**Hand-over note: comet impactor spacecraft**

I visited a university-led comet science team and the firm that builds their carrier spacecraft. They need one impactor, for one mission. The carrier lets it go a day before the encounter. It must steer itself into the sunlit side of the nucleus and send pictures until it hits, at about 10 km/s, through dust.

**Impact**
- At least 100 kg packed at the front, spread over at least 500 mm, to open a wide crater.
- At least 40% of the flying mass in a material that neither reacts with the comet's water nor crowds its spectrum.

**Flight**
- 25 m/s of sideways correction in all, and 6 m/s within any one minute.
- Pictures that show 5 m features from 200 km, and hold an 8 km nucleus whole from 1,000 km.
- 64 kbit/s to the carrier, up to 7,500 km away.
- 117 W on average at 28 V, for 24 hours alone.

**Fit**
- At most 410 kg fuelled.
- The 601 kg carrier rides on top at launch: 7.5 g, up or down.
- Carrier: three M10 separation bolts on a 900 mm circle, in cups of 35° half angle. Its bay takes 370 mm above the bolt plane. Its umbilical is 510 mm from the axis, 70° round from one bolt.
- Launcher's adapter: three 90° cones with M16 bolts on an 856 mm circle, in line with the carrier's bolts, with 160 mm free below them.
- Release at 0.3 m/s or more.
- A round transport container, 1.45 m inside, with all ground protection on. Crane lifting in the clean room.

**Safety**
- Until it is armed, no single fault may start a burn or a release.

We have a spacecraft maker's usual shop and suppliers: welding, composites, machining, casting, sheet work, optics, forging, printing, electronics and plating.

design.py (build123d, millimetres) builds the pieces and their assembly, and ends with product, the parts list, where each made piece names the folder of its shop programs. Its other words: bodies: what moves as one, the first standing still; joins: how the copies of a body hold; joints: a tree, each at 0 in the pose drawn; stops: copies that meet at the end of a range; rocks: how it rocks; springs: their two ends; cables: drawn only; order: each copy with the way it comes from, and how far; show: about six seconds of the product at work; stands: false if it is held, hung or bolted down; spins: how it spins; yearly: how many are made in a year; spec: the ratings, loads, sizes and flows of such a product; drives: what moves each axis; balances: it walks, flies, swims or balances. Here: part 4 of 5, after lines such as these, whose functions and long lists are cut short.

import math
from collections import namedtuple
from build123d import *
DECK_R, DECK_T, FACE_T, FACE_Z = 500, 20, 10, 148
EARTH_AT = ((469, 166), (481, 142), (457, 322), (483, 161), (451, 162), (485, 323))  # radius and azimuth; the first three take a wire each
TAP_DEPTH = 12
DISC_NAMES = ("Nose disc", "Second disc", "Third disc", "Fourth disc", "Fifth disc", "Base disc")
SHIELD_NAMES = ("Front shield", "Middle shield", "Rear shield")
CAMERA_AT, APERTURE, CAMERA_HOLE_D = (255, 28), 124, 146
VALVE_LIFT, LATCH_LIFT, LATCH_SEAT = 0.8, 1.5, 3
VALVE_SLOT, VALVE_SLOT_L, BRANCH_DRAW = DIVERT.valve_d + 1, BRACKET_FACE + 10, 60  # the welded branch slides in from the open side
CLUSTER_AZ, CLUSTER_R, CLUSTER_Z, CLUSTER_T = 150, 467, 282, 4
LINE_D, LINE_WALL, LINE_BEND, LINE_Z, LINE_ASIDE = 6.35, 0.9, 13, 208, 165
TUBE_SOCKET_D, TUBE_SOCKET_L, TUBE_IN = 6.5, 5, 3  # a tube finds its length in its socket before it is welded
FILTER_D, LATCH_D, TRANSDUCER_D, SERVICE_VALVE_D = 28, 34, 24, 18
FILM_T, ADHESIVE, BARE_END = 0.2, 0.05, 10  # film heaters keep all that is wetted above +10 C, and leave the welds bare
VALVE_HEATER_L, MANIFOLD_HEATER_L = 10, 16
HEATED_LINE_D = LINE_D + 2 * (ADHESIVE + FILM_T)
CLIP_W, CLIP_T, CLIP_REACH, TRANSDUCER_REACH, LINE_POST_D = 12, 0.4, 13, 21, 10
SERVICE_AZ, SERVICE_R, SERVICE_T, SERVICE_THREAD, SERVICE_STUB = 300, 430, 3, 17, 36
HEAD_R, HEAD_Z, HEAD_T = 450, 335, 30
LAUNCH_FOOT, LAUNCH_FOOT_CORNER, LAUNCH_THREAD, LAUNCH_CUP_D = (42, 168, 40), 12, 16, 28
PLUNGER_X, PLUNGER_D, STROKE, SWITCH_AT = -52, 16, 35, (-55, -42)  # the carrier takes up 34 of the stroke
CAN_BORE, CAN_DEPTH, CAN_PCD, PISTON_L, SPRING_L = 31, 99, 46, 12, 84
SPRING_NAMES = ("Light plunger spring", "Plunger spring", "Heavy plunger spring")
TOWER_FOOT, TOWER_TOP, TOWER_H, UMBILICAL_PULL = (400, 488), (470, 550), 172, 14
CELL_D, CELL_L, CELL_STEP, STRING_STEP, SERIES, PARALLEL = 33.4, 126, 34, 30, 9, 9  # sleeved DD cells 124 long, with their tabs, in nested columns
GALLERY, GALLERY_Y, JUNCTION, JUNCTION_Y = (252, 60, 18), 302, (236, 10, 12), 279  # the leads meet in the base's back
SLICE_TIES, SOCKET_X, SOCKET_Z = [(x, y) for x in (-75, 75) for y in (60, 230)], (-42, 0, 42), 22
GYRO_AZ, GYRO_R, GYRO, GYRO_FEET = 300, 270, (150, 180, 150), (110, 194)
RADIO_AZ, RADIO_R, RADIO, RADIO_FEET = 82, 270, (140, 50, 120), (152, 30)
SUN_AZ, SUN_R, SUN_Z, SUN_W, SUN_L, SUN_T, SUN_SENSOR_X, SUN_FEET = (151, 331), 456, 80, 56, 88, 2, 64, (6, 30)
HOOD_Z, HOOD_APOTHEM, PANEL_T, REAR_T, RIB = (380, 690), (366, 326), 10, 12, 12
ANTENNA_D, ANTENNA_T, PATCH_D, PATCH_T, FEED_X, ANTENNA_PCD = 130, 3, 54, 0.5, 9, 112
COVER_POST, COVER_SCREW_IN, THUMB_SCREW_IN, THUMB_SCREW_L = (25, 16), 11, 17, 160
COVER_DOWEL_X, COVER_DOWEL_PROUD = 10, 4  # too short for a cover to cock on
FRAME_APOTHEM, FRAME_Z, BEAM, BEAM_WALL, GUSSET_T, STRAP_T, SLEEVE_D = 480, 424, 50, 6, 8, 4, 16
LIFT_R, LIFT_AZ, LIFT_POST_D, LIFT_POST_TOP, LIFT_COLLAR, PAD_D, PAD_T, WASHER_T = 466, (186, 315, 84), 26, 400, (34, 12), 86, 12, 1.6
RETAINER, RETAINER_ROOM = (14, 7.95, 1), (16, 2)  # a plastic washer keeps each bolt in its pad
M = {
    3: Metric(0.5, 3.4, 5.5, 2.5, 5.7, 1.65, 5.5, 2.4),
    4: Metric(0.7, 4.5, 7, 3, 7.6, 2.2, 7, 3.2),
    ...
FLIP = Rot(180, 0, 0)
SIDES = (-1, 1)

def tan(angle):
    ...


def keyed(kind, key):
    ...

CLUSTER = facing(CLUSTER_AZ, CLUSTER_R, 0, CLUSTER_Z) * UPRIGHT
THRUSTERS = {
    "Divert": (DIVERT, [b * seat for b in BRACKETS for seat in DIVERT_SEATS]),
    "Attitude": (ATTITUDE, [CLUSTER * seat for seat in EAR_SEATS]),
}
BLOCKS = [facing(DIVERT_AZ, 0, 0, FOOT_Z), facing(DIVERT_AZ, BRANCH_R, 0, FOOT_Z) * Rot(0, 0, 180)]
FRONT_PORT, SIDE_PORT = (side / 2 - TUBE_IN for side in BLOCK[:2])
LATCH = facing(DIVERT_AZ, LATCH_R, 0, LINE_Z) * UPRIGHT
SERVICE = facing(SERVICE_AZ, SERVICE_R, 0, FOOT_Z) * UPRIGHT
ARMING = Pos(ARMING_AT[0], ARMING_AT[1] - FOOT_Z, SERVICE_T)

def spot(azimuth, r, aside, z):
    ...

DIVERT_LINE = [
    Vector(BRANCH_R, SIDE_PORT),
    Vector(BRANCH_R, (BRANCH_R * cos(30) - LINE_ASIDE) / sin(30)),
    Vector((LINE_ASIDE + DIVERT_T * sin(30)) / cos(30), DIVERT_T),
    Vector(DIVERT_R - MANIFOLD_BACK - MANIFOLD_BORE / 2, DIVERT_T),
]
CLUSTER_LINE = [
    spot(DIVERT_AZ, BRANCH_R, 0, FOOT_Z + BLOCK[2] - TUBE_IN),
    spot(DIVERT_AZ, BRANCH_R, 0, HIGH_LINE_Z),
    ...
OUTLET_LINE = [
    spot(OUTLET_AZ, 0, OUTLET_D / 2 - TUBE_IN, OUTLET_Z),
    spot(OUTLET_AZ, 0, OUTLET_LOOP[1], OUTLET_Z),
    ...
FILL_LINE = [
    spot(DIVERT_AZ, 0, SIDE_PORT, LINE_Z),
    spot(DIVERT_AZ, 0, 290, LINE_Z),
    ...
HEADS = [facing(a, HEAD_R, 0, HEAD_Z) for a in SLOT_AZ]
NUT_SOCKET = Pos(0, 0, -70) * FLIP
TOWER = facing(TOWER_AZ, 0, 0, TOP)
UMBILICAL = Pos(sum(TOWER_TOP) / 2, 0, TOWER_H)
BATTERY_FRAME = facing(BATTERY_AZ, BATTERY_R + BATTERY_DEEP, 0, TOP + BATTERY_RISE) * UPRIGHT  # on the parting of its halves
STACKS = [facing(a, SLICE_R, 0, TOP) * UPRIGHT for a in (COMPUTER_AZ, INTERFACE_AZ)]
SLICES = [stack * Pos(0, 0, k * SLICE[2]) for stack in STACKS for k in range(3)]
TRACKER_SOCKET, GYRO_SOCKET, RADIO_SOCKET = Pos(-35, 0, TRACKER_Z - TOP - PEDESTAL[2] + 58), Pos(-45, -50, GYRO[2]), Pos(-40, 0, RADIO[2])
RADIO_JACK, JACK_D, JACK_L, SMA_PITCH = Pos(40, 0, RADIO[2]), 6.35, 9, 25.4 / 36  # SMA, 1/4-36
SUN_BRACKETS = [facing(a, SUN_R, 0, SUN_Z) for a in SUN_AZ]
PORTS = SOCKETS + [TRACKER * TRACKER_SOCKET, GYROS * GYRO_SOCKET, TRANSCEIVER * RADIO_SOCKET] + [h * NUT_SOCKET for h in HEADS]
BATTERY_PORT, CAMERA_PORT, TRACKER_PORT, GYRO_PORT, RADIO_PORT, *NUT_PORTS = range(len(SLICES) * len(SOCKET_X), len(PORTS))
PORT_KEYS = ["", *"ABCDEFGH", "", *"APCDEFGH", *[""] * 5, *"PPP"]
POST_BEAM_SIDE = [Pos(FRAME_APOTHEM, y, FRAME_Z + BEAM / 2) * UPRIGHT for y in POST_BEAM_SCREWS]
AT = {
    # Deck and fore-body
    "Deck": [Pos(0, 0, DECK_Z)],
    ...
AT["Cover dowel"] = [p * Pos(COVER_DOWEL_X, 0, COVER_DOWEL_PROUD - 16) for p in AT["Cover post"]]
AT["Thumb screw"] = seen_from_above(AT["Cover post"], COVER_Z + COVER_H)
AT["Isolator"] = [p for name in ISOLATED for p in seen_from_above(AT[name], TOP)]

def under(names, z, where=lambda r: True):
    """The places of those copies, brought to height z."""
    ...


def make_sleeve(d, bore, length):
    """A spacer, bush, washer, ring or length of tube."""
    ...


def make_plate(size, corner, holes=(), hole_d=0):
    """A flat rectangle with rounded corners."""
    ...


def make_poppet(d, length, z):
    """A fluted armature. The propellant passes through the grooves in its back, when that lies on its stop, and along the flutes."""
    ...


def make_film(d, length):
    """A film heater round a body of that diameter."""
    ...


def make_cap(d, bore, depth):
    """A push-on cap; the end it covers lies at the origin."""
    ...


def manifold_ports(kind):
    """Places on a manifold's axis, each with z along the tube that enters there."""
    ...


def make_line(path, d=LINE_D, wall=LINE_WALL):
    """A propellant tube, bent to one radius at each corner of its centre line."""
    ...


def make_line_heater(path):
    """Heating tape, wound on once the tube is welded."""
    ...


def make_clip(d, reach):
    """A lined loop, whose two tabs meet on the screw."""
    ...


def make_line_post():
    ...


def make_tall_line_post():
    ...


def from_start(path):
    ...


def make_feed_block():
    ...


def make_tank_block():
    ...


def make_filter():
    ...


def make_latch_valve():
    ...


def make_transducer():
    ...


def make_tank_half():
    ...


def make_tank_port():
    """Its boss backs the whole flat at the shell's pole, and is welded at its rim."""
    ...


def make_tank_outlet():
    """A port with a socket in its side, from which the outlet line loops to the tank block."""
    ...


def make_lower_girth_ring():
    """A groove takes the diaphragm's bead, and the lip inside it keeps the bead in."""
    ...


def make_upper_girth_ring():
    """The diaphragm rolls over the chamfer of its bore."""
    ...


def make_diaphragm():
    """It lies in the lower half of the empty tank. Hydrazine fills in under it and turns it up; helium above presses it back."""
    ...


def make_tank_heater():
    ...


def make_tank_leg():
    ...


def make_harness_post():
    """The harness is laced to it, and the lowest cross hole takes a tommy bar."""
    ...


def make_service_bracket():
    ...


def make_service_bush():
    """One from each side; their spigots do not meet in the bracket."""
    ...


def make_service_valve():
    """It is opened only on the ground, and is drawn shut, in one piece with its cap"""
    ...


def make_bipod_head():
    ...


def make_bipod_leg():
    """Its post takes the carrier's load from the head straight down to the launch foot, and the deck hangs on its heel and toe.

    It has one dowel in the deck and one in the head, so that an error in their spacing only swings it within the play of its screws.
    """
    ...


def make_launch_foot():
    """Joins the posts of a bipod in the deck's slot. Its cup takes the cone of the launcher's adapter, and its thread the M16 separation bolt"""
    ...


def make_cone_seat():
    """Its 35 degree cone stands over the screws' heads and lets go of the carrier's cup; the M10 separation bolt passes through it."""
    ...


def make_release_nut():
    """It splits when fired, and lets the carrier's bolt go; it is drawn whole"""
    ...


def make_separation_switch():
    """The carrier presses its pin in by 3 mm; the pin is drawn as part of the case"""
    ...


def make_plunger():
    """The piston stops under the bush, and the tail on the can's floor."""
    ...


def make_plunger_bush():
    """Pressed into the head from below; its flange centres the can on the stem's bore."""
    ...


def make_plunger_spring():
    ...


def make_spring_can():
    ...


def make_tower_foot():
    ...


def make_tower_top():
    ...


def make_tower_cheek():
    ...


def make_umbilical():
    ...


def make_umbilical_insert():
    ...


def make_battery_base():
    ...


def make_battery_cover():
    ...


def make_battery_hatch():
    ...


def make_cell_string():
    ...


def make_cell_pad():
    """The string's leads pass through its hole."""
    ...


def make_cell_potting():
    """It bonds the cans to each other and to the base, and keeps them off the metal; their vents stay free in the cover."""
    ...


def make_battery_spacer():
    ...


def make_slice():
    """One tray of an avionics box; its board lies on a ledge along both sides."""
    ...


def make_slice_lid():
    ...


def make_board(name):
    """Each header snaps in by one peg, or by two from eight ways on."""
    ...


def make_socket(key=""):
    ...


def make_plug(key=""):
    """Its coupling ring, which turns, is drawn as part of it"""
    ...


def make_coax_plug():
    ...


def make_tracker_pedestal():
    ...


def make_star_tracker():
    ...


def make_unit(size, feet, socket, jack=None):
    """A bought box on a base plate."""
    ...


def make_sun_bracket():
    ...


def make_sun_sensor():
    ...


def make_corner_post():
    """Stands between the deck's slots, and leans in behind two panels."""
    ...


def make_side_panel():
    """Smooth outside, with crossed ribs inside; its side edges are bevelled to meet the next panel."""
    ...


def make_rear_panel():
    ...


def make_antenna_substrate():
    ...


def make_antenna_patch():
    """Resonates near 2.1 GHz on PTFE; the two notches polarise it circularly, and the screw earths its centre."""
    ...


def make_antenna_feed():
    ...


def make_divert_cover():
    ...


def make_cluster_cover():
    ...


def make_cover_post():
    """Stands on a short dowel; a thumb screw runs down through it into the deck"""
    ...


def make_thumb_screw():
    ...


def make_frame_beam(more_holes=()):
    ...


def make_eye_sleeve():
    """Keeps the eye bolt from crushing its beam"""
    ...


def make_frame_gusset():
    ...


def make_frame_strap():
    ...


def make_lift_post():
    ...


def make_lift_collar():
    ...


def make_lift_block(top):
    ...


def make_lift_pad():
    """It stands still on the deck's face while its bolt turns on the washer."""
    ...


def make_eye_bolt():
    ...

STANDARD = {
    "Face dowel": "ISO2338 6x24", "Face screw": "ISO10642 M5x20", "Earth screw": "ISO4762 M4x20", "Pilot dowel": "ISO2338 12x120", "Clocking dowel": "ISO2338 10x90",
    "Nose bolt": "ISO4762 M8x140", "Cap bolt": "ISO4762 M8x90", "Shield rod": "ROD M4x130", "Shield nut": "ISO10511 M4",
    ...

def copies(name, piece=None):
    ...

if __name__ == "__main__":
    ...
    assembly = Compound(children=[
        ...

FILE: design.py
        *copies("Divert line heater", make_line_heater(DIVERT_LINE)),  # Divert line heater
        *copies("Cluster line heater", make_line_heater(from_start(CLUSTER_LINE))),  # Cluster line heater
        *copies("Fill line heater", make_line_heater(from_start(FILL_LINE))),  # Fill line heater
        *copies("Outlet line", make_line(from_start(OUTLET_LINE))),  # Outlet line
        *copies("Outlet line heater", make_line_heater(from_start(OUTLET_LINE))),  # Outlet line heater
        *copies("Line clip", make_clip(HEATED_LINE_D, CLIP_REACH)),  # Line clip
        *copies("Gas line clip", make_clip(LINE_D, CLIP_REACH)),  # Gas line clip
        *copies("Transducer clip", make_clip(TRANSDUCER_D, TRANSDUCER_REACH)),  # Transducer clip
        *copies("Clip screw"),  # Clip screw
        *copies("Line post", make_line_post()),  # Line post
        *copies("Tall line post", make_tall_line_post()),  # Tall line post
        *copies("Line post stud"),  # Line post stud
        *copies("Tank block", make_tank_block()),  # Tank block
        *copies("Feed block", make_feed_block()),  # Feed block
        *copies("Feed block screw"),  # Feed block screw
        *copies("Block heater", make_plate((30, 30, FILM_T), 2)),  # Block heater
        *copies("Filter", make_filter()),  # Filter
        *copies("Filter heater", make_film(FILTER_D, 30)),  # Filter heater
        *copies("Latch valve", make_latch_valve()),  # Latch valve
        *copies("Latch poppet", make_poppet(18, 24, 36)),  # Latch poppet
        *copies("Latch screw"),  # Latch screw
        *copies("Latch heater", make_film(LATCH_D, VALVE_HEATER_L)),  # Latch heater
        *copies("Pressure transducer", make_transducer()),  # Pressure transducer
        *copies("Transducer heater", make_film(TRANSDUCER_D, VALVE_HEATER_L)),  # Transducer heater
        *copies("Tank half", make_tank_half()),  # Tank half
        *copies("Tank port", make_tank_port()),  # Tank port
        *copies("Tank outlet", make_tank_outlet()),  # Tank outlet
        *copies("Lower girth ring", make_lower_girth_ring()),  # Lower girth ring
        *copies("Upper girth ring", make_upper_girth_ring()),  # Upper girth ring
        *copies("Girth screw"),  # Girth screw
        *copies("Girth dowel"),  # Girth dowel
        *copies("Harness stud"),  # Harness stud
        *copies("Harness post", make_harness_post()),  # Harness post
        *copies("Diaphragm", make_diaphragm()),  # Diaphragm
        *copies("Tank heater", make_tank_heater()),  # Tank heater
        *copies("Tank leg", make_tank_leg()),  # Tank leg
        *copies("Tank stud"),  # Tank stud
        *copies("Tank screw"),  # Tank screw
        *copies("Service bracket", make_service_bracket()),  # Service bracket
        *copies("Service screw"),  # Service screw
        *copies("Service valve", make_service_valve()),  # Service valve
        *copies("Service bush", make_service_bush()),  # Service bush
        *copies("Fill valve heater", make_film(SERVICE_VALVE_D, VALVE_HEATER_L)),  # Fill valve heater
        *copies("Service nut"),  # Service nut
        *copies("Arming socket", make_socket("S")),  # Arming socket
        *copies("Arming nut"),  # Arming nut
        *copies("Dust cap", make_cap(25, 17.5, 16)),  # Dust cap
        *copies("Bipod head", make_bipod_head()),  # Bipod head
        *copies("Bipod leg", make_bipod_leg()),  # Bipod leg
        *copies("Bipod foot screw"),  # Bipod foot screw
        *copies("Bipod heel screw"),  # Bipod heel screw
        *copies("Bipod foot dowel"),  # Bipod foot dowel
        *copies("Bipod head dowel"),  # Bipod head dowel
        *copies("Bipod head screw"),  # Bipod head screw
        *copies("Launch foot", make_launch_foot()),  # Launch foot
        *copies("Launch foot screw"),  # Launch foot screw
        *copies("Cone seat", make_cone_seat()),  # Cone seat
        *copies("Cone screw"),  # Cone screw
        *copies("Release nut", make_release_nut()),  # Release nut
        *copies("Separation switch", make_separation_switch()),  # Separation switch
        *copies("Plunger", make_plunger()),  # Plunger
        *copies("Plunger bush", make_plunger_bush()),  # Plunger bush
        *copies("Light plunger spring", make_plunger_spring()),  # Light plunger spring
        *copies("Plunger spring", make_plunger_spring()),  # Plunger spring
        *copies("Heavy plunger spring", make_plunger_spring()),  # Heavy plunger spring
        *copies("Spring can", make_spring_can()),  # Spring can
        *copies("Can screw"),  # Can screw
        *copies("Tower foot", make_tower_foot()),  # Tower foot
        *copies("Tower foot screw"),  # Tower foot screw
        *copies("Tower cheek", make_tower_cheek()),  # Tower cheek
        *copies("Tower top", make_tower_top()),  # Tower top
        *copies("Cheek screw"),  # Cheek screw
        *copies("Umbilical", make_umbilical()),  # Umbilical
        *copies("Umbilical insert", make_umbilical_insert()),  # Umbilical insert
        *copies("Umbilical screw"),  # Umbilical screw
        *copies("Umbilical cap", make_cap(46, 39, 11)),  # Umbilical cap
        *copies("Battery base", make_battery_base()),  # Battery base
        *copies("Battery cover", make_battery_cover()),  # Battery cover
        *copies("Cell string", make_cell_string()),  # Cell string
        *copies("Cell pad", make_cell_pad()),  # Cell pad
        *copies("Cell potting", make_cell_potting()),  # Cell potting
        *copies("Battery junction", make_plate(JUNCTION, 2)),  # Battery junction
        *copies("Battery hatch", make_battery_hatch()),  # Battery hatch
        *copies("Hatch screw"),  # Hatch screw
        *copies("Battery tie screw"),  # Battery tie screw
        *copies("Battery heater", make_plate((200, 160, 0.5), 5)),  # Battery heater
        *copies("Battery spacer", make_battery_spacer()),  # Battery spacer
        *copies("Battery screw"),  # Battery screw
        *copies("Slice", make_slice()),  # Slice
        *copies("Slice lid", make_slice_lid()),  # Slice lid
        *copies("Slice tie screw"),  # Slice tie screw
        *copies("Slice tie nut"),  # Slice tie nut
        *copies("Slice foot screw"),  # Slice foot screw
        *copies("Power board", make_board("Power board")),  # Power board
        *copies("Processor board", make_board("Processor board")),  # Processor board
        *copies("Link board", make_board("Link board")),  # Link board
        *copies("Pyro board", make_board("Pyro board")),  # Pyro board
        *copies("Driver board", make_board("Driver board")),  # Driver board
        *copies("Board screw"),  # Board screw
        *copies("Socket", make_socket()),  # Socket
        *copies("Socket A", make_socket("A")),  # Socket A
        *copies("Socket B", make_socket("B")),  # Socket B
        *copies("Socket C", make_socket("C")),  # Socket C
        *copies("Socket D", make_socket("D")),  # Socket D
        *copies("Socket E", make_socket("E")),  # Socket E
        *copies("Socket F", make_socket("F")),  # Socket F
        *copies("Socket G", make_socket("G")),  # Socket G
        *copies("Socket H", make_socket("H")),  # Socket H
        *copies("Socket P", make_socket("P")),  # Socket P
        *copies("Tracker pedestal", make_tracker_pedestal()),  # Tracker pedestal
        *copies("Star tracker", make_star_tracker()),  # Star tracker
        *copies("Tracker screw"),  # Tracker screw
        *copies("Inertial unit", make_unit(GYRO, GYRO_FEET, GYRO_SOCKET)),  # Inertial unit
        *copies("Transceiver", make_unit(RADIO, RADIO_FEET, RADIO_SOCKET, RADIO_JACK)),  # Transceiver
        *copies("Unit screw"),  # Unit screw
        *copies("Sun bracket", make_sun_bracket()),  # Sun bracket
        *copies("Sun bracket screw"),  # Sun bracket screw
        *copies("Sun sensor", make_sun_sensor()),  # Sun sensor
        *copies("Sun sensor nut"),  # Sun sensor nut
        *copies("Corner post", make_corner_post()),  # Corner post
        *copies("Corner dowel"),  # Corner dowel
        *copies("Corner screw"),  # Corner screw
        *copies("Side panel", make_side_panel()),  # Side panel
        *copies("Panel screw"),  # Panel screw
        *copies("Rear panel", make_rear_panel()),  # Rear panel
        *copies("Rear panel screw"),  # Rear panel screw
        *copies("Antenna substrate", make_antenna_substrate()),  # Antenna substrate
        *copies("Antenna patch", make_antenna_patch()),  # Antenna patch
        *copies("Antenna screw"),  # Antenna screw
        *copies("Patch screw"),  # Patch screw
        *copies("Antenna feed", make_antenna_feed()),  # Antenna feed
        *copies("Divert cover", make_divert_cover()),  # Divert cover
        *copies("Cluster cover", make_cluster_cover()),  # Cluster cover
        *copies("Cover screw"),  # Cover screw
        *copies("Cover post", make_cover_post()),  # Cover post
        *copies("Thumb screw", make_thumb_screw()),  # Thumb screw
        *copies("Frame beam", make_frame_beam()),  # Frame beam
        *copies("Post beam", make_frame_beam(POST_BEAM_SIDE)),  # Post beam
        *copies("Post beam screw"),  # Post beam screw
        *copies("Frame gusset", make_frame_gusset()),  # Frame gusset
        *copies("Frame strap", make_frame_strap()),  # Frame strap
        *copies("Gusset screw"),  # Gusset screw
        *copies("Strap screw"),  # Strap screw
        *copies("Eye sleeve", make_eye_sleeve()),  # Eye sleeve
        *copies("Eye bolt", make_eye_bolt()),  # Eye bolt
        *copies("Eye nut"),  # Eye nut
        *copies("Lift post", make_lift_post()),  # Lift post
        *copies("Lift collar", make_lift_collar()),  # Lift collar
        *copies("Beam block", make_lift_block(FRAME_Z)),  # Beam block
        *copies("Gusset block", make_lift_block(FRAME_Z - GUSSET_T)),  # Gusset block
        *copies("Lift pad", make_lift_pad()),  # Lift pad
        *copies("Lift washer"),  # Lift washer
        *copies("Lift retainer", make_sleeve(*RETAINER)),  # Lift retainer
        *copies("Lift bolt"),  # Lift bolt
        *copies("Cover dowel"),  # Cover dowel
        *copies("Plug", make_plug()),  # Plug
        *copies("Plug A", make_plug("A")),  # Plug A
        *copies("Plug B", make_plug("B")),  # Plug B
        *copies("Plug C", make_plug("C")),  # Plug C
        *copies("Plug D", make_plug("D")),  # Plug D
        *copies("Plug E", make_plug("E")),  # Plug E
        *copies("Plug F", make_plug("F")),  # Plug F
        *copies("Plug G", make_plug("G")),  # Plug G
        *copies("Plug H", make_plug("H")),  # Plug H
        *copies("Plug P", make_plug("P")),  # Plug P
        *copies("Coax plug", make_coax_plug()),  # Coax plug
        *copies("Safe plug", make_plug("S")),  # Safe plug
    ])


# ---- The product ----

COPPER, ALUMINIUM, SHEET, TITANIUM, STAINLESS = "copper", "aluminium 6061-T6", "aluminium 5052-H32", "titanium grade 2", "stainless steel 316"
RED, BLACK, GOLD = "#9c2f2b paint", "black paint", "#d99a1e paint"
AMBER, WHITE = "#e39a16 plastic", "white plastic"
PARTS_OF_THRUSTER = ("flange", "chamber", "nozzle", "capillary")

MADE = [  # material, finish, pieces
    (COPPER, "copper", ["Deck face", *DISC_NAMES, *SHIELD_NAMES, "Shade", "Cold rod", "Cold finger", "Cold strap", "Corner post", "Antenna patch"]),
    (ALUMINIUM, "aluminium", [
        "Deck", "Mount ring", "Focus shim", "Harness post", "Camera box", "Camera lid", "Spring can", "Tower foot", "Tower cheek", "Tower top", "Battery base", "Battery cover", "Battery hatch",
        "Slice", "Slice lid", "Tracker pedestal", "Side panel", "Rear panel", "Cover post", "Frame beam", "Post beam", "Frame gusset", "Lift post", "Lift collar", "Beam block", "Gusset block", "Lift pad",
    ]),
    (ALUMINIUM, BLACK, ["Baffle", "Baffle post", "Camera cover", "Radiator", "Secondary cup", "Light tube", "Left bracket", "Right bracket", "Dust plate"]),
    (ALUMINIUM, GOLD, ["Aperture plate"]),
    (ALUMINIUM, RED, ["Handle", "Handle post"]),
    (SHEET, "aluminium", ["Heat trough", "Cluster bracket", "Service bracket", "Sun bracket", "Frame strap"]),
    (SHEET, RED, ["Divert cover", "Cluster cover"]),
    (TITANIUM, "titanium", [
        "Secondary pad", "Flexure", "Divert manifold", "Cluster manifold", "Manifold plug", "Divert line", "Cluster line", "Fill line", "Outlet line", "Gas line", "Tank block", "Feed block",
        "Tank half", "Tank port", "Tank outlet", "Lower girth ring", "Upper girth ring", "Tank leg", "Line post", "Tall line post", "Cone seat",
    ]),
    (TITANIUM, BLACK, ["Spider", "Mirror cell"]),
    ("aluminium 7075-T6", BLACK, ["Bipod head", "Bipod leg", "Launch foot"]),
    (STAINLESS, "stainless steel", [
        "Front spacer", "Middle spacer", "Rear spacer", "Long dust spacer", "Short dust spacer", "Camera cover pin", "Plunger", "Eye sleeve",
        *(f"{kind} {part}" for kind in THRUSTERS for part in PARTS_OF_THRUSTER),
    ]),
    ("stainless steel 304", "stainless steel", SPRING_NAMES),
    ("phosphor bronze", "bronze", ["Plunger bush"]),
    ("phenolic laminate", "#6b4a2b plastic", ["Battery spacer", "Radiator spacer", "Cold bush", "Isolator", "Service bush"]),
    ("PTFE", WHITE, ["Antenna substrate"]),
    ("silicone", "grey rubber", ["Primary pad"]),
    ("foam", "grey rubber", ["Cell pad"]),
    ("FR4", "green plastic", ["Power board", "Processor board", "Link board", "Pyro board", "Driver board", "Detector board"]),
]

VALVE = "solenoid thruster valve for {} N, normally closed, with titanium inlet tube, 28 V {} W"
FILM_HEATERS = {  # watts and grams
    "Divert line heater": (1, 3), "Cluster line heater": (2, 5), "Fill line heater": (1.5, 4), "Divert valve heater": (1.5, 0.4), "Attitude valve heater": (1, 0.3),
    "Manifold heater": (0.5, 0.4), "Block heater": (1, 0.4), "Filter heater": (0.5, 1.2), "Latch heater": (1, 0.8),
    "Outlet line heater": (1, 3), "Transducer heater": (1, 0.5), "Fill valve heater": (3, 0.4),
}
CLIPS = {"Line clip": (7, 2), "Gas line clip": (6, 2), "Transducer clip": (24, 4)}  # size and grams
LATCH_VALVE, DISCONNECT = "solenoid latch valve 24 bar, 28 V 15 W", "umbilical connector with retracting actuator, 28 V 20 W"
BOUGHT = {  # what it is, material, finish, grams
    "Rim tape": ("polyimide tape 30 mm", "polyimide", AMBER, 40),
    "Slot tape": ("polyimide tape 30 mm", "polyimide", AMBER, 11),
    "Silver tape": ("self-adhesive aluminised tape 30 mm", "polyimide", "aluminium", 2),
    "Blanket tape": ("self-adhesive hook tape 24 mm", "PA6", WHITE, 1),
    "Foil patch": ("self-adhesive aluminised film", "polyimide", "chrome", 11),
    "Bracket blanket": ("self-adhesive black film", "polyimide", "black plastic", 6),
    "Disc of names": ("mini CD 80 mm", "PC", "chrome", 7),
    "Rubber bush": ("rubber bush 9 x 4.6 x 4", "silicone", "black rubber", 0.2),
    "Telescope tube": ("carbon fibre tube 140 x 2", "carbon fibre", "black plastic", 470),
    "Primary mirror": ("concave paraboloid glass-ceramic mirror 124 mm, f 360", "glass", "chrome", 530),
    "Primary circlip": ("external circlip for a 35 mm shaft, 1.5 thick", "stainless spring steel 301", "stainless steel", 5),
    "Secondary mirror": ("convex hyperboloid glass-ceramic mirror 26 mm, R 146, conic -2", "glass", "chrome", 9),
    "CCD": ("frame-transfer CCD chip, 1024 x 1024 pixels of 21 um, 0.3 W", "ceramic", "gold", 15),
    "Divert catalyst": ("iridium on alumina catalyst bed 21 mm", "ceramic", "dark grey paint", 12),
    "Attitude catalyst": ("iridium on alumina catalyst bed 9 mm", "ceramic", "dark grey paint", 1),
    # The catalyst heaters are too weak to overheat their chambers, which run at 800 C, and have no cut-out
    "Divert heater": ("mineral-insulated band heater 28 V 4 W", STAINLESS, "dark grey paint", 30),
    "Attitude heater": ("mineral-insulated band heater 28 V 2 W", STAINLESS, "dark grey paint", 6),
    "Divert valve": (VALVE.format(22, 20), STAINLESS, "stainless steel", 200),
    "Divert poppet": (VALVE.format(22, 20), STAINLESS, "stainless steel", 15),
    "Attitude valve": (VALVE.format(1, 8), STAINLESS, "stainless steel", 65),
    "Attitude poppet": (VALVE.format(1, 8), STAINLESS, "stainless steel", 7),
    "Nozzle cap": ("push-on nozzle cap 22 mm", "silicone", "#ee3a1c rubber", 14),
    "Small nozzle cap": ("push-on nozzle cap 10 mm", "silicone", "#ee3a1c rubber", 1),
    **{name: (f"foil heater 28 V {watts} W with thermostat and thermal fuse", "polyimide", AMBER, grams) for name, (watts, grams) in FILM_HEATERS.items()},
    **{name: (f"PTFE-lined P-clip {d} mm", STAINLESS, "stainless steel", grams) for name, (d, grams) in CLIPS.items()},
    "Filter": ("in-line propellant filter 10 micron", TITANIUM, "titanium", 120),
    "Latch valve": (LATCH_VALVE, TITANIUM, "titanium", 320),
    "Latch poppet": (LATCH_VALVE, STAINLESS, "stainless steel", 35),
    "Pressure transducer": ("pressure sensor 30 bar, 28 V", TITANIUM, "titanium", 150),
    "Diaphragm": ("hemispherical tank diaphragm 272 mm, with sealing bead", "rubber EPDM", "black rubber", 230),
    "Tank heater": ("foil heater 28 V 10 W with thermostat, thermal fuse and thermistor", "polyimide", AMBER, 20),
    "Service valve": ("fill and drain valve with cap, M12", TITANIUM, "titanium", 60),
    "Dust cap": ("push-on dust cap 18 mm", "silicone", "#d9469b rubber", 6),
    "Release nut": ("pyrotechnic separation nut M10 with two initiators, 28 V, 4 A for 10 ms", STAINLESS, "black paint", 420),
    "Separation switch": ("sealed plunger switch M10, normally closed, 28 V 10 A", STAINLESS, "stainless steel", 55),
    "Umbilical": (DISCONNECT, ALUMINIUM, "aluminium", 380),
    "Umbilical insert": (DISCONNECT, "PBT-GF30", "black plastic", 45),
    "Umbilical cap": ("push-on connector cap 40 mm", "silicone", "#ee3a1c rubber", 9),
    "Cell string": ("battery of 9 sleeved spiral-wound lithium thionyl chloride DD cells, 30 V 28 Ah 2 A, with fuse, diode and thermistor", STAINLESS, "white plastic", 1800),
    "Cell potting": ("two-part silicone potting resin", "silicone", "grey rubber", 860),
    "Battery junction": ("terminal block with two bus bars, for ten keyed and shrouded 2-pole plugs, 10 A", "PBT-GF30", "black plastic", 60),
    "Battery heater": ("foil heater 28 V 20 W with thermostat and thermal fuse", "polyimide", AMBER, 22),
    **{keyed("Socket", key): (f"keyed 19-pole circular connector M16, socket with keying {key or 'N'}, panel thread M14 x 1", "brass", "nickel", 18) for key in dict.fromkeys(PORT_KEYS)},
    **{keyed("Plug", key): (f"keyed 19-pole circular connector M16, plug with keying {key or 'N'}", ALUMINIUM, "nickel", 20) for key in dict.fromkeys(PORT_KEYS)},
    "Arming socket": ("keyed 19-pole circular connector M16, socket with keying S, panel thread M14 x 1", "brass", "nickel", 18),
    # The arming plug, which links five circuits, replaces it at the launcher
    "Safe plug": ("keyed 19-pole circular connector M16, plug without contacts, with keying S", ALUMINIUM, RED, 20),
    "Coax plug": ("SMA coaxial plug 50 ohm", "brass", "gold", 4),
    "Star tracker": ("star tracker camera with shade, 28 V 8 W", ALUMINIUM, "dark grey paint", 3000),
    "Inertial unit": ("inertial sensor unit with four resonator gyros, 28 V 30 W", ALUMINIUM, BLACK, 7100),
    "Transceiver": ("S-band radio transceiver 64 kbit/s, 28 V 20 W", ALUMINIUM, GOLD, 1400),
    "Sun sensor": ("coarse sun sensor M12", ALUMINIUM, "aluminium", 20),
    "Antenna feed": ("coaxial socket 50 ohm with feed pin, M6", "brass", "gold", 8),
    "Lift retainer": ("push-on retaining washer for M8", "PA6", WHITE, 0.1),
    "Eye bolt": ("lifting eye bolt M10 x 65", "steel C45", "zinc steel", 135),
    "Thumb screw": (f"knurled thumb screw M6 x {THUMB_SCREW_L}", STAINLESS, "stainless steel", 55),
}


def thread(male, d, pitch, place, start, end):
    ends = [tuple((place * Pos(0, 0, z)).position) for z in (start, end)]
    return {"male": male, "d": d, "pitch": pitch, "from": ends[0], "to": ends[1]}


THREADS = {
    "Deck": [thread(False, 4, M[4].pitch, place, 0, TAP_DEPTH) for place in under(["Shield rod"], 0)],
    **{f"{kind} valve": [thread(True, e.nose, M[e.nose].pitch, Pos(), 0, e.nose)] for kind, (e, _) in THRUSTERS.items()},
    "Launch foot": [thread(False, LAUNCH_THREAD, M[LAUNCH_THREAD].pitch, Pos(), (LAUNCH_CUP_D - LAUNCH_THREAD) / 2, LAUNCH_FOOT[2])],
    "Service valve": [thread(True, 12, 1.75, Pos(), 0, -SERVICE_THREAD)],
    "Sun sensor": [thread(True, 12, 1.75, Pos(), 0, 12)],
    "Release nut": [*(thread(False, 5, 0.8, Pos(0, s * 17), 0, -13) for s in SIDES), thread(True, 16, 1, NUT_SOCKET, 3, 16)],
    "Separation switch": [thread(True, 10, 1.5, Pos(), 0, HEAD_T + 2)],
    **{name: [thread(True, 14, 1, Pos(), 0, -10), thread(True, 16, 1, Pos(), 3, 16)] for name in ("Arming socket", *(keyed("Socket", key) for key in PORT_KEYS))},
    **{name: [thread(False, 16, 1, Pos(), 5, 16)] for name in ("Safe plug", *(keyed("Plug", key) for key in PORT_KEYS))},
    **{name: [thread(True, 16, 1, socket, 3, 16)] for name, socket in (("Star tracker", TRACKER_SOCKET), ("Inertial unit", GYRO_SOCKET))},
    "Transceiver": [thread(True, 16, 1, RADIO_SOCKET, 3, 16), thread(True, JACK_D, SMA_PITCH, RADIO_JACK, 1, JACK_L)],
    "Coax plug": [thread(False, JACK_D, SMA_PITCH, Pos(), 3, JACK_L)],
    "Antenna feed": [thread(True, 6, 1, Pos(), 0, REAR_T - 1), thread(True, JACK_D, SMA_PITCH, FLIP, 5, 4 + JACK_L)],
    "Eye bolt": [thread(True, 10, 1.5, Pos(), -40, -65)],
    "Thumb screw": [thread(True, 6, 1, Pos(), 20 - THUMB_SCREW_L, -THUMB_SCREW_L)],
}

PIECES = {name: {"folder": name.lower().replace(" ", "_"), "material": material, "finish": finish} for material, finish, group in MADE for name in group}
PIECES |= {name: {"bought": standard} for name, standard in STANDARD.items()}
PIECES |= {name: dict(zip(("bought", "material", "finish", "grams"), row)) for name, row in BOUGHT.items()}
for kind in THRUSTERS:
    PIECES[f"{kind} seal"]["material"] = "rubber EPDM"
for name in ("Primary circlip", *CLIPS, *FILM_HEATERS):
    PIECES[name]["flexible"] = True
for name, listed in THREADS.items():
    PIECES[name]["threads"] = listed


def share(name, k=0, of=1):
    """Numbers of the copies that go with the k-th of several like assemblies."""
    count = len(AT[name]) // of
    return range(k * count, (k + 1) * count)


def named(name, picks=None):
    return [f"{name}-{k + 1}" for k in (share(name) if picks is None else picks)]


def one(name, k=0):
    return f"{name}-{k + 1}"


def point(place, *at):
    return tuple((place * Pos(*at)).position) if at else tuple(place.position)


def way_of(place, way=(0, 0, 1)):
    return tuple(round(v, 6) for v in (place * Pos(way)).position - place.position)


def joined(first, second, how):
    """Joins each copy of the first piece to its share of the second."""
    return [[a, one(second, k * len(AT[second]) // len(AT[first])), how] for k, a in enumerate(named(first))]


FEET = [one(name, k) for name, k, screws in (
    ("Left bracket", 0, 4), ("Right bracket", 0, 4), ("Cluster bracket", 0, 2), ("Tank block", 0, 2), ("Feed block", 0, 2), ("Latch valve", 0, 2), ("Service bracket", 0, 2),
) for _ in range(screws)]  # what stands on each isolator

JOINS = [
    *([washer, foot, "glue"] for washer, foot in zip(named("Isolator"), FEET)),
    *joined("Lift retainer", "Lift bolt", "press"),
    *(j for name in ("Face dowel", "Corner dowel", "Cover dowel", "Bipod foot dowel") for j in joined(name, "Deck", "press")),
    *(j for name in ("Pilot dowel", "Clocking dowel") for j in joined(name, "Base disc", "press")),
    *joined("Camera cover pin", "Camera cover", "press"),
    *joined("Plunger bush", "Bipod head", "press"),
    *joined("Bipod head dowel", "Bipod leg", "press"),
    *joined("Girth dowel", "Lower girth ring", "press"),
    *joined("CCD", "Detector board", "solder"),
    *([bush, one(seat), "glue"] for bush, seat in zip(named("Cold bush"), ("Deck", "Camera lid"))),
    *([film, one(f"{side} bracket"), "glue"] for film, side in zip(named("Bracket blanket"), ("Left", "Right"))),
    *([film, manifold, "glue"] for film, manifold in zip(named("Manifold heater"), [*named("Divert manifold"), *named("Cluster manifold") * 2])),
    *([film, one(block), "glue"] for film, block in zip(named("Block heater"), ("Tank block", "Feed block"))),
    *([clip, one(f"{line} line heater"), "clamp"] for clip, line in zip(named("Line clip"), ("Cluster", "Cluster", "Fill"))),
    *joined("Gas line clip", "Gas line", "clamp"),
    *joined("Transducer clip", "Pressure transducer", "clamp"),
    *([pad, one("Battery base" if k < PARALLEL else "Battery cover"), "glue"] for k, pad in enumerate(named("Cell pad"))),
    *([tape, one("Front shield" if k else "Foil patch"), "glue"] for k, tape in enumerate(named("Blanket tape"))),
    *(j for pair in (
        ("Rim tape", "Deck"), ("Slot tape", "Deck"), ("Foil patch", "Front shield"), ("Disc of names", "Front shield"),
        ("Rubber bush", "Aperture plate"), ("Baffle", "Aperture plate"), ("Spider", "Telescope tube"), ("Mount ring", "Telescope tube"), ("Mirror cell", "Telescope tube"), ("Light tube", "Mirror cell"),
        ("Secondary mirror", "Secondary cup"), ("Primary mirror", "Mirror cell"), ("Cold finger", "CCD"), ("Radiator spacer", "Radiator"), ("Silver tape", "Rim tape"),
        ("Tank heater", "Tank half"), ("Battery heater", "Battery base"), ("Filter heater", "Filter"), ("Latch heater", "Latch valve"),
        ("Transducer heater", "Pressure transducer"), ("Fill valve heater", "Service valve"), ("Battery junction", "Battery base"), ("Cell string", "Cell potting"), ("Cell potting", "Battery base"),
        *((f"{name} heater", name) for name in ("Divert line", "Cluster line", "Fill line", "Outlet line", "Divert valve", "Attitude valve")),
    ) for j in joined(*pair, "glue")),
    *(j for kind in THRUSTERS for a, b, how in (
        ("chamber", "flange", "weld"), ("nozzle", "chamber", "weld"), ("capillary", "flange", "braze"), ("capillary", "chamber", "braze"), ("heater", "chamber", "weld"),
    ) for j in joined(f"{kind} {a}", f"{kind} {b}", how)),
    *(j for pair in (
        ("Divert valve", "Divert manifold"), ("Attitude valve", "Cluster manifold"), ("Divert line", "Divert manifold"), ("Cluster line", "Cluster manifold"),
        ("Tank outlet", "Tank half"), ("Outlet line", "Tank outlet"), ("Filter", "Latch valve"), ("Lift collar", "Lift post"),
    ) for j in joined(*pair, "weld")),
    *([plug, manifold, "weld"] for k, manifold in enumerate([*named("Divert manifold"), one("Cluster manifold")]) for plug in named("Manifold plug", share("Manifold plug", k, 3))),
    *([name, one("Tank block"), "weld"] for name in (one("Filter"), one("Pressure transducer"), one("Fill line"), one("Outlet line"))),
    *([name, one("Feed block"), "weld"] for name in (one("Latch valve"), one("Cluster line"), *named("Divert line"))),
    *([half, one(f"{side} girth ring"), "weld"] for half, side in zip(named("Tank half"), ("Lower", "Upper"))),
    [one("Fill line"), one("Service valve", 0), "weld"],
    [one("Gas line"), one("Service valve", 1), "weld"],
    [one("Gas line"), one("Tank port"), "weld"],
    [one("Tank port"), one("Tank half", 1), "weld"],
    *([post, block, "weld"] for post, block in zip(named("Lift post"), [*named("Beam block"), one("Gusset block")])),
    *([block, beam, "weld"] for block, beam in zip(named("Beam block"), (one("Frame beam", LIFT_AZ[0] // 60), one("Post beam")))),
    [one("Gusset block"), one("Frame gusset", LIFT_AZ[2] // 60), "weld"],
    [one("Antenna patch"), one("Antenna feed"), "solder"],
]

# ---- What moves ----

UP, DOWN = (0, 0, 1), (0, 0, -1)
CAMERA_AZ = math.degrees(math.atan2(CAMERA_AT[1], CAMERA_AT[0]))
COVER_NAMES = [*named("Divert cover"), one("Cluster cover")]
FRAME_PARTS = ("Frame beam", "Post beam", "Post beam screw", "Frame gusset", "Frame strap", "Gusset screw", "Strap screw", "Eye sleeve", "Eye bolt", "Eye nut", "Lift post", "Lift collar", "Beam block", "Gusset block")
CAMERA_COVER_PARTS = ("Camera cover", "Camera cover pin", "Handle post", "Handle", "Handle screw", "Handle post screw")
VALVE_FORCE, VALVE_SPEED = {"Divert": 20, "Attitude": 8}, 160  # a poppet opens in 5 ms
BODIES, JOINTS, STOPS, DRIVES, SPRINGS = {"craft": [one("Deck")]}, [], [], [], []


def moving(name, members, place, way, limits, kind="slide", on="craft", **words):
    BODIES[name] = members
    JOINTS.append({"name": name, "type": kind, "on": on, "moves": name, "at": point(place), "axis": way_of(place, way), "range": limits, **words})


def powered(name, fixed, mover, place, way, stroke, force, speed):
    moving(name, [mover], place, way, [0, stroke])
    STOPS.extend({"joint": name, "at": end, "between": [mover, fixed]} for end in (0, stroke))
    DRIVES.append({"joint": name, "by": [fixed, mover], "rated": force, "peak": 1.5 * force, "speed": speed})


for kind, (_, seats) in THRUSTERS.items():
    for k, seat in enumerate(seats):
        powered(f"{kind.lower()} {k + 1}", one(f"{kind} valve", k), one(f"{kind} poppet", k), seat * Pos(0, 0, -16), DOWN, VALVE_LIFT, VALVE_FORCE[kind], VALVE_SPEED)
powered("latch", one("Latch valve"), one("Latch poppet"), LATCH * Pos(0, 0, 48), DOWN, LATCH_LIFT, 40, 50)
powered("disconnect", one("Umbilical"), one("Umbilical insert"), TOWER * UMBILICAL, DOWN, UMBILICAL_PULL, 400, 7)

for k, place in enumerate(AT["Plunger"]):
    name, plunger = f"separation {k + 1}", one("Plunger", k)
    moving(name, [plunger], place, UP, [-STROKE, 0])
    STOPS += [{"joint": name, "at": at, "between": [plunger, one(stop, k)]} for at, stop in ((0, "Plunger bush"), (-STROKE, "Spring can"))]
    SPRINGS.append({"copy": one(SPRING_NAMES[k]), "from": ["craft", point(place, 0, 0, -CAN_DEPTH)], "to": [name, point(place, 0, 0, SPRING_L - CAN_DEPTH)]})

HOIST, COVER_LIFT, CAP_PULL, BOLT_DRAW, THUMB_DRAW = 600, 400, 60, 70, 12
UNBOLTED, LEFT_BELOW = ({f"lift bolt {k + 1}": 360 * travel / M[8].pitch for k in share("Lift bolt")} for travel in (BOLT_DRAW, BOLT_DRAW + HOIST))
HOISTED = {**LEFT_BELOW, "lifting frame": HOIST}
moving("lifting frame", [c for name in FRAME_PARTS for c in named(name)], Pos(0, 0, FRAME_Z), UP, [0, HOIST], comes_out=True, lifts_off=True, after=LEFT_BELOW)
for k, (name, turned) in enumerate(LEFT_BELOW.items()):
    moving(name, [one(part, k) for part in ("Lift bolt", "Lift washer", "Lift pad", "Lift retainer")], AT["Lift bolt"][k], UP, [0, turned], "screw", "lifting frame", pitch=M[8].pitch, comes_out=True)
LOOSENED, CARRIED = ({f"thumb screw {k + 1}": 360 * travel / M[6].pitch for k in share("Thumb screw")} for travel in (THUMB_DRAW, THUMB_DRAW + COVER_LIFT))
for k, (name, turned) in enumerate(CARRIED.items()):
    moving(name, [one("Thumb screw", k)], AT["Thumb screw"][k], UP, [0, turned], "screw", pitch=M[6].pitch, comes_out=True, after=HOISTED)
for k, cover in enumerate(COVER_NAMES):
    members = [cover, *named("Cover post", share("Cover post", k, 3)), *named("Cover screw", share("Cover screw", k, 3))]
    moving(f"cover {k + 1}", members, AT["Cover post"][2 * k], UP, [0, COVER_LIFT], comes_out=True, lifts_off=True, after={**HOISTED, **CARRIED})
moving("camera cover", [c for name in CAMERA_COVER_PARTS for c in named(name)], AT["Camera cover"][0], DOWN, [0, 25], loose=True)
for k, place in enumerate(AT["Nozzle cap"]):
    moving(f"nozzle cap {k + 1}", [one("Nozzle cap", k)], place, UP, [0, CAP_PULL], comes_out=True, after={**HOISTED, **CARRIED, f"cover {k // 2 + 1}": COVER_LIFT})
for k, place in enumerate(AT["Small nozzle cap"]):
    moving(f"small cap {k + 1}", [one("Small nozzle cap", k)], place, UP, [0, 20], comes_out=True, after={**HOISTED, **CARRIED, "cover 3": COVER_LIFT})
for title, hosts in (("Dust cap", [one("Service valve", 1), *named("Sun sensor")]), ("Umbilical cap", [one("Umbilical")])):
    for k, host in enumerate(hosts):
        moving(f"{title.lower()} {k + 1}", [one(title, k)], AT[title][k], UP, [0, 30], comes_out=True, holds_by=[one(title, k), host])

# ---- Order of assembly ----

CLEAR = 800


def put(name, way=UP, picks=None, travel=CLEAR):
    """Steps that bring copies in along a direction of their own frames; those that come the same way go in together."""
    steps = {}
    for k in share(name) if picks is None else picks:
        steps.setdefault(way_of(AT[name][k], way), []).append(one(name, k))
    return [{"put": members, "from": direction, "travel": travel} for direction, members in steps.items()]


def lower(name, picks=None, way=UP):
    return [{"put": named(name, picks), "from": way, "travel": CLEAR}]


def screw(name, picks=None):
    """Screws come along their own axes, from just outside their holes."""
    return put(name, UP, picks, float((STANDARD[name] + "x20").split("x")[1]) + 5)


def first(name, k=0):
    return [{"put": [one(name, k)]}]


def group(title, steps, way=UP, travel=CLEAR):
    return [{"group": title, "steps": steps}, {"put": [f"@{title}"], "from": way, "travel": travel}]


def unit(fixed, mover, k, way):
    return [{"put": [one(fixed, k), one(mover, k)], "from": way, "travel": 200}]


def wrapped(how, *names):
    return [{"put": named(name), "in_place": how} for name in names]


def isolate(*names):
    """Bonds the isolators under those pieces' feet."""
    return lower("Isolator", [k for k, foot in enumerate(FEET) if foot.startswith(names)], DOWN)


def connect(kind, ports, travel=25):
    """Steps that put in the sockets or the plugs of those ports."""
    return [s for k in ports for s in put(keyed(kind, PORT_KEYS[k]), UP, [PORT_KEYS[:k].count(PORT_KEYS[k])], travel)]


def fore_body():
    stack = first("Base disc") + put("Pilot dowel", DOWN) + put("Clocking dowel", DOWN) + [s for name in DISC_NAMES[4:1:-1] for s in put(name, DOWN)]
    shield = first("Front shield") + put("Disc of names") + put("Foil patch", DOWN) + put("Blanket tape", DOWN)
    return [
        *first("Deck"), *put("Face dowel", DOWN), *put("Corner dowel"), *put("Bipod foot dowel"), *put("Cover dowel"), *put("Deck face", DOWN), *screw("Face screw"),
        *wrapped("wound", "Rim tape", "Slot tape", "Silver tape"), *group("cratering mass", stack, DOWN), *screw("Cap bolt"),
        *(s for name in ("Shield rod", "Rear spacer", "Rear shield", "Middle spacer", "Middle shield", "Second disc", "Front spacer") for s in put(name, DOWN)),
        *group("front shield", shield, DOWN), *put("Nose disc", DOWN), *screw("Nose bolt"), *screw("Shield nut"),
    ]


def thruster(kind, k):
    seat = THRUSTERS[kind][1][k]
    steps = first(f"{kind} flange", k) + [s for part in ("capillary", "chamber", "catalyst", "heater", "nozzle") for s in put(f"{kind} {part}", UP, [k], 120)]
    steps += put(f"{kind} seal", DOWN, [k], 20) + unit(f"{kind} valve", f"{kind} poppet", k, way_of(seat, DOWN))
    return group(f"{kind.lower()} thruster {k + 1}", steps, way_of(seat), 200)


def divert_branch(k):
    """Line and thrusters are welded to their manifold in a jig, with room all round, and X-rayed. Valves and manifold get their heaters there, the line after its last weld."""
    entry = AT["Divert manifold"][k] * manifold_ports("Divert")[-1]
    steps = first("Divert manifold", k) + put("Manifold plug", UP, share("Manifold plug", k, 3), 30) + lower("Divert line", [k], way_of(entry))
    steps += [s for n in share("Divert valve", k, 2) for s in thruster("Divert", n)]
    steps += [{"put": named(name, picks), "in_place": "wound"} for name, picks in (("Divert valve heater", share("Divert valve", k, 2)), ("Manifold heater", [k]))]
    out_of_socket = way_of(AT["Divert line"][k], (0, BRANCH_DRAW, 0))
    return [{"group": f"divert branch {k + 1}", "steps": steps}, {"put": [f"@divert branch {k + 1}"], "path": [out_of_socket, (0, 0, CLEAR)]}]


def cluster():
    inward = way_of(CLUSTER, DOWN)
    manifold = first("Cluster manifold") + put("Manifold plug", UP, share("Manifold plug", 2, 3), 30) + lower("Cluster line", way=DOWN)
    steps = first("Cluster bracket") + group("cluster branch", manifold, inward) + [s for k in range(4) for s in thruster("Attitude", k)] + screw("Attitude screw")
    steps += wrapped("wound", "Attitude valve heater") + [{"put": named("Manifold heater", (2, 3)), "in_place": "wound"}] + isolate("Cluster bracket")
    return group("attitude cluster", steps) + screw("Cluster screw")

def propulsion():
    lower_half, upper_half = (first(f"{side} girth ring") + put("Tank half", UP, [k]) for k, side in enumerate(("Lower", "Upper")))
    tank = lower_half + put("Tank outlet") + put("Tank heater") + lower("Outlet line", way=way_of(AT["Tank outlet"][0], (1, 0, 0)))
    tank += put("Girth dowel") + put("Diaphragm") + group("upper half", upper_half + put("Tank port")) + screw("Girth screw")
    onto_legs = [{"group": "tank", "steps": tank}, {"put": ["@tank"], "path": [way_of(BLOCKS[0], (-TUBE_IN - 1, 0, 0)), (0, 0, CLEAR)]}]
    outward = way_of(LATCH)
    train = first("Tank block") + put("Filter") + unit("Latch valve", "Latch poppet", 0, outward) + lower("Feed block", way=outward) + isolate("Tank block", "Feed block", "Latch valve")
    service = first("Service bracket") + put("Service bush", travel=10) + put("Service valve") + screw("Service nut") + put("Arming socket") + put("Arming nut", travel=25) + isolate("Service bracket")
    brackets = [s for name in ("Left bracket", "Right bracket") for s in group(name.lower(), first(name) + isolate(name))]
    fill_line = [{"put": named("Fill line"), "path": [way_of(BLOCKS[0], (0, TUBE_IN + 1, 0)), (0, 0, CLEAR)]}]
    return [
        *brackets, *screw("Bracket screw"), *group("valve train", train), *screw("Feed block screw"), *screw("Latch screw"), *put("Pressure transducer"),
        *divert_branch(0), *divert_branch(1), *screw("Divert screw"), *cluster(),
        *fill_line, *group("service panel", service), *screw("Service screw"),
        *wrapped("wound", "Divert line heater", "Cluster line heater", "Fill line heater", "Fill valve heater", "Filter heater", "Latch heater", "Transducer heater"), *put("Block heater", travel=10),
        *put("Line post stud"), *put("Line post"), *put("Tall line post"), *wrapped("opened", "Line clip", "Transducer clip"), *screw("Clip screw", range(4)),
        *put("Tank stud"), *put("Tank leg"), *onto_legs, *screw("Tank screw"), *wrapped("wound", "Outlet line heater"), *put("Harness stud"), *put("Harness post"),
        *put("Heat trough", DOWN), *screw("Trough screw"), *lower("Bracket blanket"),
    ]


def avionics_box(k, title, boards):
    steps = []
    for n, (board, copy) in enumerate(boards, 3 * k):
        steps += put("Slice", UP, [n]) if steps else first("Slice", n)
        steps += put(board, UP, [copy]) + screw("Board screw", share("Board screw", n, len(SLICES))) + connect("Socket", range(3 * n, 3 * n + 3))
    steps += put("Slice lid", UP, [k]) + screw("Slice tie screw", share("Slice tie screw", k, 2)) + screw("Slice tie nut", share("Slice tie nut", k, 2))
    over_dowels = (0, 0, 2 * COVER_DOWEL_PROUD)
    return [{"group": title, "steps": steps}, {"put": [f"@{title}"], "path": [over_dowels, way_of(STACKS[k], (0, 0, CLEAR))]}]


def equipment():
    cover = first("Battery cover") + put("Cell pad", DOWN, share("Cell pad", 1, 2))
    # The socket is screwed in while its tail is free and dead; tail and strings are plugged into the junction last, through the hatch
    battery = first("Battery base") + connect("Socket", [BATTERY_PORT]) + put("Battery junction") + put("Cell pad", DOWN, share("Cell pad", 0, 2)) + put("Cell string")
    battery += wrapped("poured", "Cell potting") + group("battery cover", cover, way_of(BATTERY_FRAME)) + screw("Battery tie screw")
    battery += put("Battery hatch") + screw("Hatch screw") + put("Battery heater")
    secondary = first("Spider") + put("Secondary pad") + put("Secondary cup") + screw("Secondary screw") + put("Secondary mirror")
    telescope = [
        *first("Mirror cell"), *put("Light tube", DOWN), *put("Primary mirror", DOWN), *put("Primary pad", DOWN), *wrapped("opened", "Primary circlip"),
        *put("Telescope tube", DOWN), *put("Mount ring", DOWN), *group("secondary", secondary, DOWN),
        *put("Focus shim"), *put("Camera box"), *screw("Camera box screw"), *connect("Socket", [CAMERA_PORT]),
        *group("detector", first("Detector board") + put("CCD", DOWN) + put("Cold finger")), *screw("Detector screw"), *put("Camera lid"), *put("Cold bush", UP, [1]), *screw("Camera lid screw"),
    ]
    return [
        *put("Battery spacer"), *group("battery", battery), *screw("Battery screw"),
        *avionics_box(0, "computer", (("Power board", 0), ("Processor board", 0), ("Link board", 0))),
        *avionics_box(1, "interface box", (("Pyro board", 0), ("Driver board", 0), ("Driver board", 1))), *screw("Slice foot screw"),
        *put("Cold bush", UP, [0]), *put("Flexure stud"), *put("Flexure"), *group("telescope", telescope), *screw("Flexure screw"),
        *put("Tracker pedestal"), *put("Star tracker"), *screw("Tracker screw"), *put("Inertial unit"), *put("Transceiver"), *screw("Unit screw"),
        *connect("Plug", (k for k in range(NUT_PORTS[0]) if k != BATTERY_PORT)), *put("Coax plug", UP, [0], 25),
        *lower("Gas line"), *wrapped("opened", "Gas line clip"), *screw("Clip screw", [4]),
    ]


def separation():
    """Each leg goes onto its one dowel, and is swung until the head drops on. Heads and launch feet are then set in the master gauge of carrier and adapter, and screwed tight."""
    steps = []
    for k in share("Bipod head"):
        def mine(name):
            return share(name, k, len(HEADS))

        bipod = first("Bipod head", k) + put("Plunger bush", DOWN, [k]) + put("Plunger", DOWN, [k]) + put(SPRING_NAMES[k], DOWN) + put("Spring can", DOWN, [k])
        bipod += screw("Can screw", mine("Can screw")) + put("Separation switch", DOWN, [k]) + put("Cone seat", UP, [k]) + put("Release nut", DOWN, [k]) + screw("Cone screw", mine("Cone screw"))
        steps += [s for n in mine("Bipod leg") for s in group(f"bipod leg {n + 1}", first("Bipod leg", n) + put("Bipod head dowel", UP, [n]))]
        steps += group(f"bipod head {k + 1}", bipod)
    top = first("Tower top") + unit("Umbilical", "Umbilical insert", 0, UP) + screw("Umbilical screw") + put("Umbilical cap")
    tower = put("Tower foot") + screw("Tower foot screw") + lower("Tower cheek") + group("umbilical head", top) + screw("Cheek screw")
    return steps + screw("Bipod head screw") + screw("Bipod heel screw") + screw("Bipod foot screw") + put("Launch foot", DOWN) + screw("Launch foot screw") + tower


def front():
    shade = first("Radiator") + put("Radiator spacer") + put("Cold rod") + screw("Cold rod screw") + put("Shade", (0, -1, 0)) + screw("Shade screw")
    sun = [
        s for k in share("Sun bracket")
        for s in group(f"sun sensor {k + 1}", first("Sun bracket", k) + put("Sun sensor", DOWN, [k]) + screw("Sun sensor nut", [k]) + put("Dust cap", UP, [k + 1]), DOWN)
    ]
    return [
        *group("shade", shade, DOWN), *screw("Radiator screw"), *put("Cold strap"), *screw("Cold strap screw"), *put("Baffle stud", DOWN), *put("Baffle post", DOWN),
        *group("aperture", first("Aperture plate") + put("Rubber bush") + put("Baffle") + screw("Baffle screw"), DOWN), *screw("Aperture screw"),
        *lower("Short dust spacer", way=DOWN), *lower("Dust plate", (2, 3), DOWN), *lower("Long dust spacer", way=DOWN), *lower("Dust plate", (0, 1), DOWN), *screw("Dust plate screw"),
        *sun, *screw("Sun bracket screw"), *screw("Earth screw"),
    ]


def hood():
    """The battery and the release nuts are plugged in last, and stay dead until the arming plug goes in."""
    rear = first("Rear panel") + put("Antenna feed", DOWN) + put("Coax plug", UP, [1], 25) + put("Antenna substrate") + screw("Antenna screw") + put("Antenna patch") + screw("Patch screw")
    return [
        *put("Corner post"), *screw("Corner screw"), *connect("Plug", [BATTERY_PORT]), *connect("Plug", NUT_PORTS, 14),
        *lower("Side panel"), *screw("Panel screw"), *group("rear panel", rear), *screw("Rear panel screw"),
    ]


def ground_equipment():
    covers = [
        s for k, cover in enumerate(COVER_NAMES)
        for s in group(f"red cover {k + 1}", [{"put": [cover]}, *put("Cover post", UP, share("Cover post", k, 3)), *screw("Cover screw", share("Cover screw", k, 3))])
    ]
    camera_cover = first("Camera cover") + put("Camera cover pin", DOWN) + put("Handle post", DOWN) + screw("Handle post screw") + put("Handle", DOWN) + screw("Handle screw")
    frame = first("Frame gusset") + put("Frame gusset", DOWN, range(1, 6)) + put("Frame beam") + put("Post beam") + screw("Gusset screw") + put("Frame strap") + screw("Strap screw") + screw("Post beam screw")
    frame += put("Eye sleeve") + put("Eye bolt") + screw("Eye nut") + put("Beam block", DOWN) + put("Gusset block", DOWN) + put("Lift post", DOWN) + put("Lift collar", DOWN)
    bolts = [
        s for k in share("Lift bolt")
        for s in group(f"lift bolt {k + 1}", first("Lift bolt", k) + put("Lift washer", UP, [k]) + put("Lift pad", UP, [k]) + put("Lift retainer", UP, [k]), DOWN)
    ]
    return [
        *put("Nozzle cap", travel=30), *put("Small nozzle cap", travel=15), *put("Dust cap", UP, [0], 30), *covers, *put("Thumb screw"), *group("camera cover", camera_cover, DOWN),
        *group("lifting frame", frame), *bolts, *put("Safe plug", travel=25),
    ]


# ---- Harness ----
# Rails
#   battery, 9 strings of 28 Ah, 33 V unloaded and 28 V at the end, 10 A fuse: through the arming plug's first pole to the power board's latching relay, which the carrier closes just before release
#   28 V from the carrier, 5.3 A with all heaters on, 8 A fuse, through the umbilical: onto the bus, behind the diodes that keep it from charging the battery
#   28 V bus (26 to 33 V), 9 A at most, in a burn: from the power board to the processor and link boards and to driver board 2; the link board switches tracker, gyros and radio one by one
#   28 V armed, 3 A fuse: from the bus through the arming plug's second pole to the pyro board's charging resistors, and on to latch open and disconnect on driver board 2
#   28 V for the thrusters, 4 A: from the bus through the arming plug's third pole and the three separation switches in series to driver board 1, which reports it to the processor
#   two firing rails, 30 A for milliseconds: each from its bank and high switch on the pyro board through the arming plug's fourth or fifth pole, and back to its three relays
#   5 V, 3 A, from the power board's converter: processor and sun sensors; the other boards regulate their own
# Loads, each on an output and a fuse of its own
#   driver board 1: 4 divert valves (0.7 A each) on its second socket, 4 attitude valves (0.3 A each) on its third
#   driver board 2: catalyst (0.9 A), tank (0.4 A), battery (0.7 A) and feed system heaters (1 A) on its second socket; latch shut (from the bus), latch open and disconnect on its third
#   pyro board: both initiators of the three release nuts on its third socket, each still at 5 A after 10 ms with a 26 V bus and capacitors 20% low; they charge with 0.2 A;
#     arm, safe and two fire lines on its second
#   processor board: camera on its second socket, command bus on its third: to the power and pyro boards, and to driver board 2, which passes it on to driver board 1
#   link board: radio and the carrier's data line on its second socket, star tracker and gyros on its third
#   power board: sun sensors, pressure transducer and four thermistors, whose leads run with the heaters', on its second socket
# Stop: pulling the arming plug cuts the battery, the thruster valves, which shut without power, and the latch valve's opening coil, and parts the charged banks from the nuts;
#   the latch valve can still be shut on the carrier's power. The carrier opens the battery relay, and shorts the nuts' leads with the safe line;
#   a pressed separation switch cuts the thruster valves
# The cables are laced to the harness posts, and to the nearest post, leg or line on their way down; the lacing is left out

PLUG_L, HARNESS_Z, HARNESS_R = 38, 515, 172
CABLES = []


def cable(d, finish, *path):
    """Straight runs between the corners of a path, with bends of 3.3 diameters."""
    path = [Vector(p) for p in path]
    stations = [(path[0], path[1] - path[0])]
    for before, corner, after in zip(path, path[1:], path[2:]):
        arriving, leaving = (corner - before).normalized(), (after - corner).normalized()
        setback = max(3.3 * d * tan(arriving.get_angle(leaving) / 2), d)
        stations += [(corner - arriving * setback, arriving), (corner + leaving * setback, leaving)]
    stations.append((path[-1], path[-1] - path[-2]))
    CABLES.append({"d": d, "finish": finish, "through": [["craft", tuple(round(v, 2) for v in p), tuple(round(v, 4) for v in w.normalized())] for p, w in stations]})


def rising(plug, z):
    """Out of a plug that points up, to height z."""
    end = (PORTS[plug] * Pos(0, 0, PLUG_L)).position
    return [end, Vector(end.X, end.Y, z)]


def over_tank(start, end, r, z):
    """Corners on a ring round the tank, the short way between the azimuths of two points."""
    a, b = (math.degrees(math.atan2(p.Y, p.X)) for p in (start, end))
    sweep_by = (b - a + 180) % 360 - 180
    count = round(abs(sweep_by) / 30)
    return [spot(a + sweep_by * (k + 0.5) / count, r, 0, z) for k in range(count)]


def run(d, plug, lane, *tail, finish=WHITE):
    """From a plug up to its lane, round the tank, and down along the tail."""
    z = HARNESS_Z + 8 * lane
    head, drop = rising(plug, z), Vector(tail[0].X, tail[0].Y, z)
    cable(d, finish, *head, *over_tank(head[-1], drop, HARNESS_R + 2 * (lane % 3), z), drop, *tail)


def link(d, plug, other, lane):
    run(d, plug, lane, rising(other, 0)[0])


def local(place, *points):
    return [(place * Pos(*p)).position for p in points]


def port(tray, k):
    return tray * len(SOCKET_X) + k


# Supply and arming
for plug, lane, aside, up in ((BATTERY_PORT, 9, -4, 0), (port(0, 0), 4, 0, 0), (port(3, 0), 2, 4, 0), (port(0, 2), 3, 0, 4), (port(4, 0), 1, 0, -4)):
    x, y = ARMING.position.X + aside, ARMING.position.Y + up
    run(4, plug, lane, spot(272, 300 + 2 * up, 2 * aside, 260), *local(SERVICE, (x - 80, y + 6 + aside, -62), (x, y, -45), (x, y, SERVICE_T - 10)), finish=AMBER)
for other, lane in ((port(1, 0), -1), (port(2, 0), 0), (port(5, 0), 2)):
    link(4, port(0, 2), other, lane)
link(3, port(3, 0), port(5, 0), -1)

# Umbilical: the carrier's power with the battery relay's lines, its data line, and the arm and safe lines
for d, plug, aside in ((6, port(0, 0), 0), (3, port(2, 1), -5), (3, port(3, 1), 5)):
    run(d, plug, 5, spot(71, 280, aside, 225), *local(TOWER * UMBILICAL, (0, aside, 53 - TOWER_H), (0, aside, -80)), finish=AMBER)

# Command bus
for other, lane in ((port(0, 2), -1), (port(3, 1), 6), (port(5, 0), 7)):
    link(3, port(1, 2), other, lane)
link(3, port(5, 0), port(4, 0), -2)

# Sensors and radio
link(3, port(1, 0), port(2, 0), -2)
link(3, port(5, 1), port(0, 1), 3)
run(4, port(1, 1), 1, *local(PORTS[CAMERA_PORT], (0, 0, PLUG_L + 15), (0, 0, PLUG_L)))
link(4, port(2, 1), RADIO_PORT, 0)
link(4, port(2, 2), TRACKER_PORT, 2)
link(4, port(2, 2), GYRO_PORT, 0)
cable(4, "#b5651d plastic", *local(AT["Coax plug"][0], (0, 0, 22), (0, 0, 320)), (FEED_X, 0, 640), *local(AT["Coax plug"][1], (0, 0, 22)))
run(3, port(0, 1), 1, spot(150, 175, 0, LINE_Z), spot(150, 150, 0, LINE_Z), spot(150, SIDE_PORT + 80, 0, LINE_Z))
for bracket, inboard in zip(SUN_BRACKETS, (
    [spot(141, 300, 0, 257), *(spot(CLUSTER_AZ, r, -18, z) for r, z in ((440, 257), (477, 257), (477, 205)))],
    [spot(335, 290, 0, 220), spot(SUN_AZ[1], 440, 40, 220)],
)):
    rim = local(bracket, (40, 0, 122))[0]
    run(4, port(0, 1), 3, *inboard, rim, finish=AMBER)
    cable(9, AMBER, rim, *local(bracket, (98, 0, 122), (98, 0, 72), (SUN_SENSOR_X, 0, 42), (SUN_SENSOR_X, 0, 20)))  # taped loop round the deck's edge
for k, (r, azimuth) in zip((0, 0, 1), EARTH_AT):  # the loops' screens are earthed to the deck
    s = math.copysign(1, azimuth - SUN_AZ[k])
    over_rim = spot((SUN_AZ[k] + azimuth) / 2, 530, 0, 182), spot(azimuth - 2 * s, 508, 0, 138)
    cable(2, WHITE, *local(SUN_BRACKETS[k], (98, 4.5 * s, 100)), *over_rim, spot(azimuth, r + 3.5, 0, FACE_Z - 2))

# Valves and heaters
ON_FILM = ADHESIVE + FILM_T
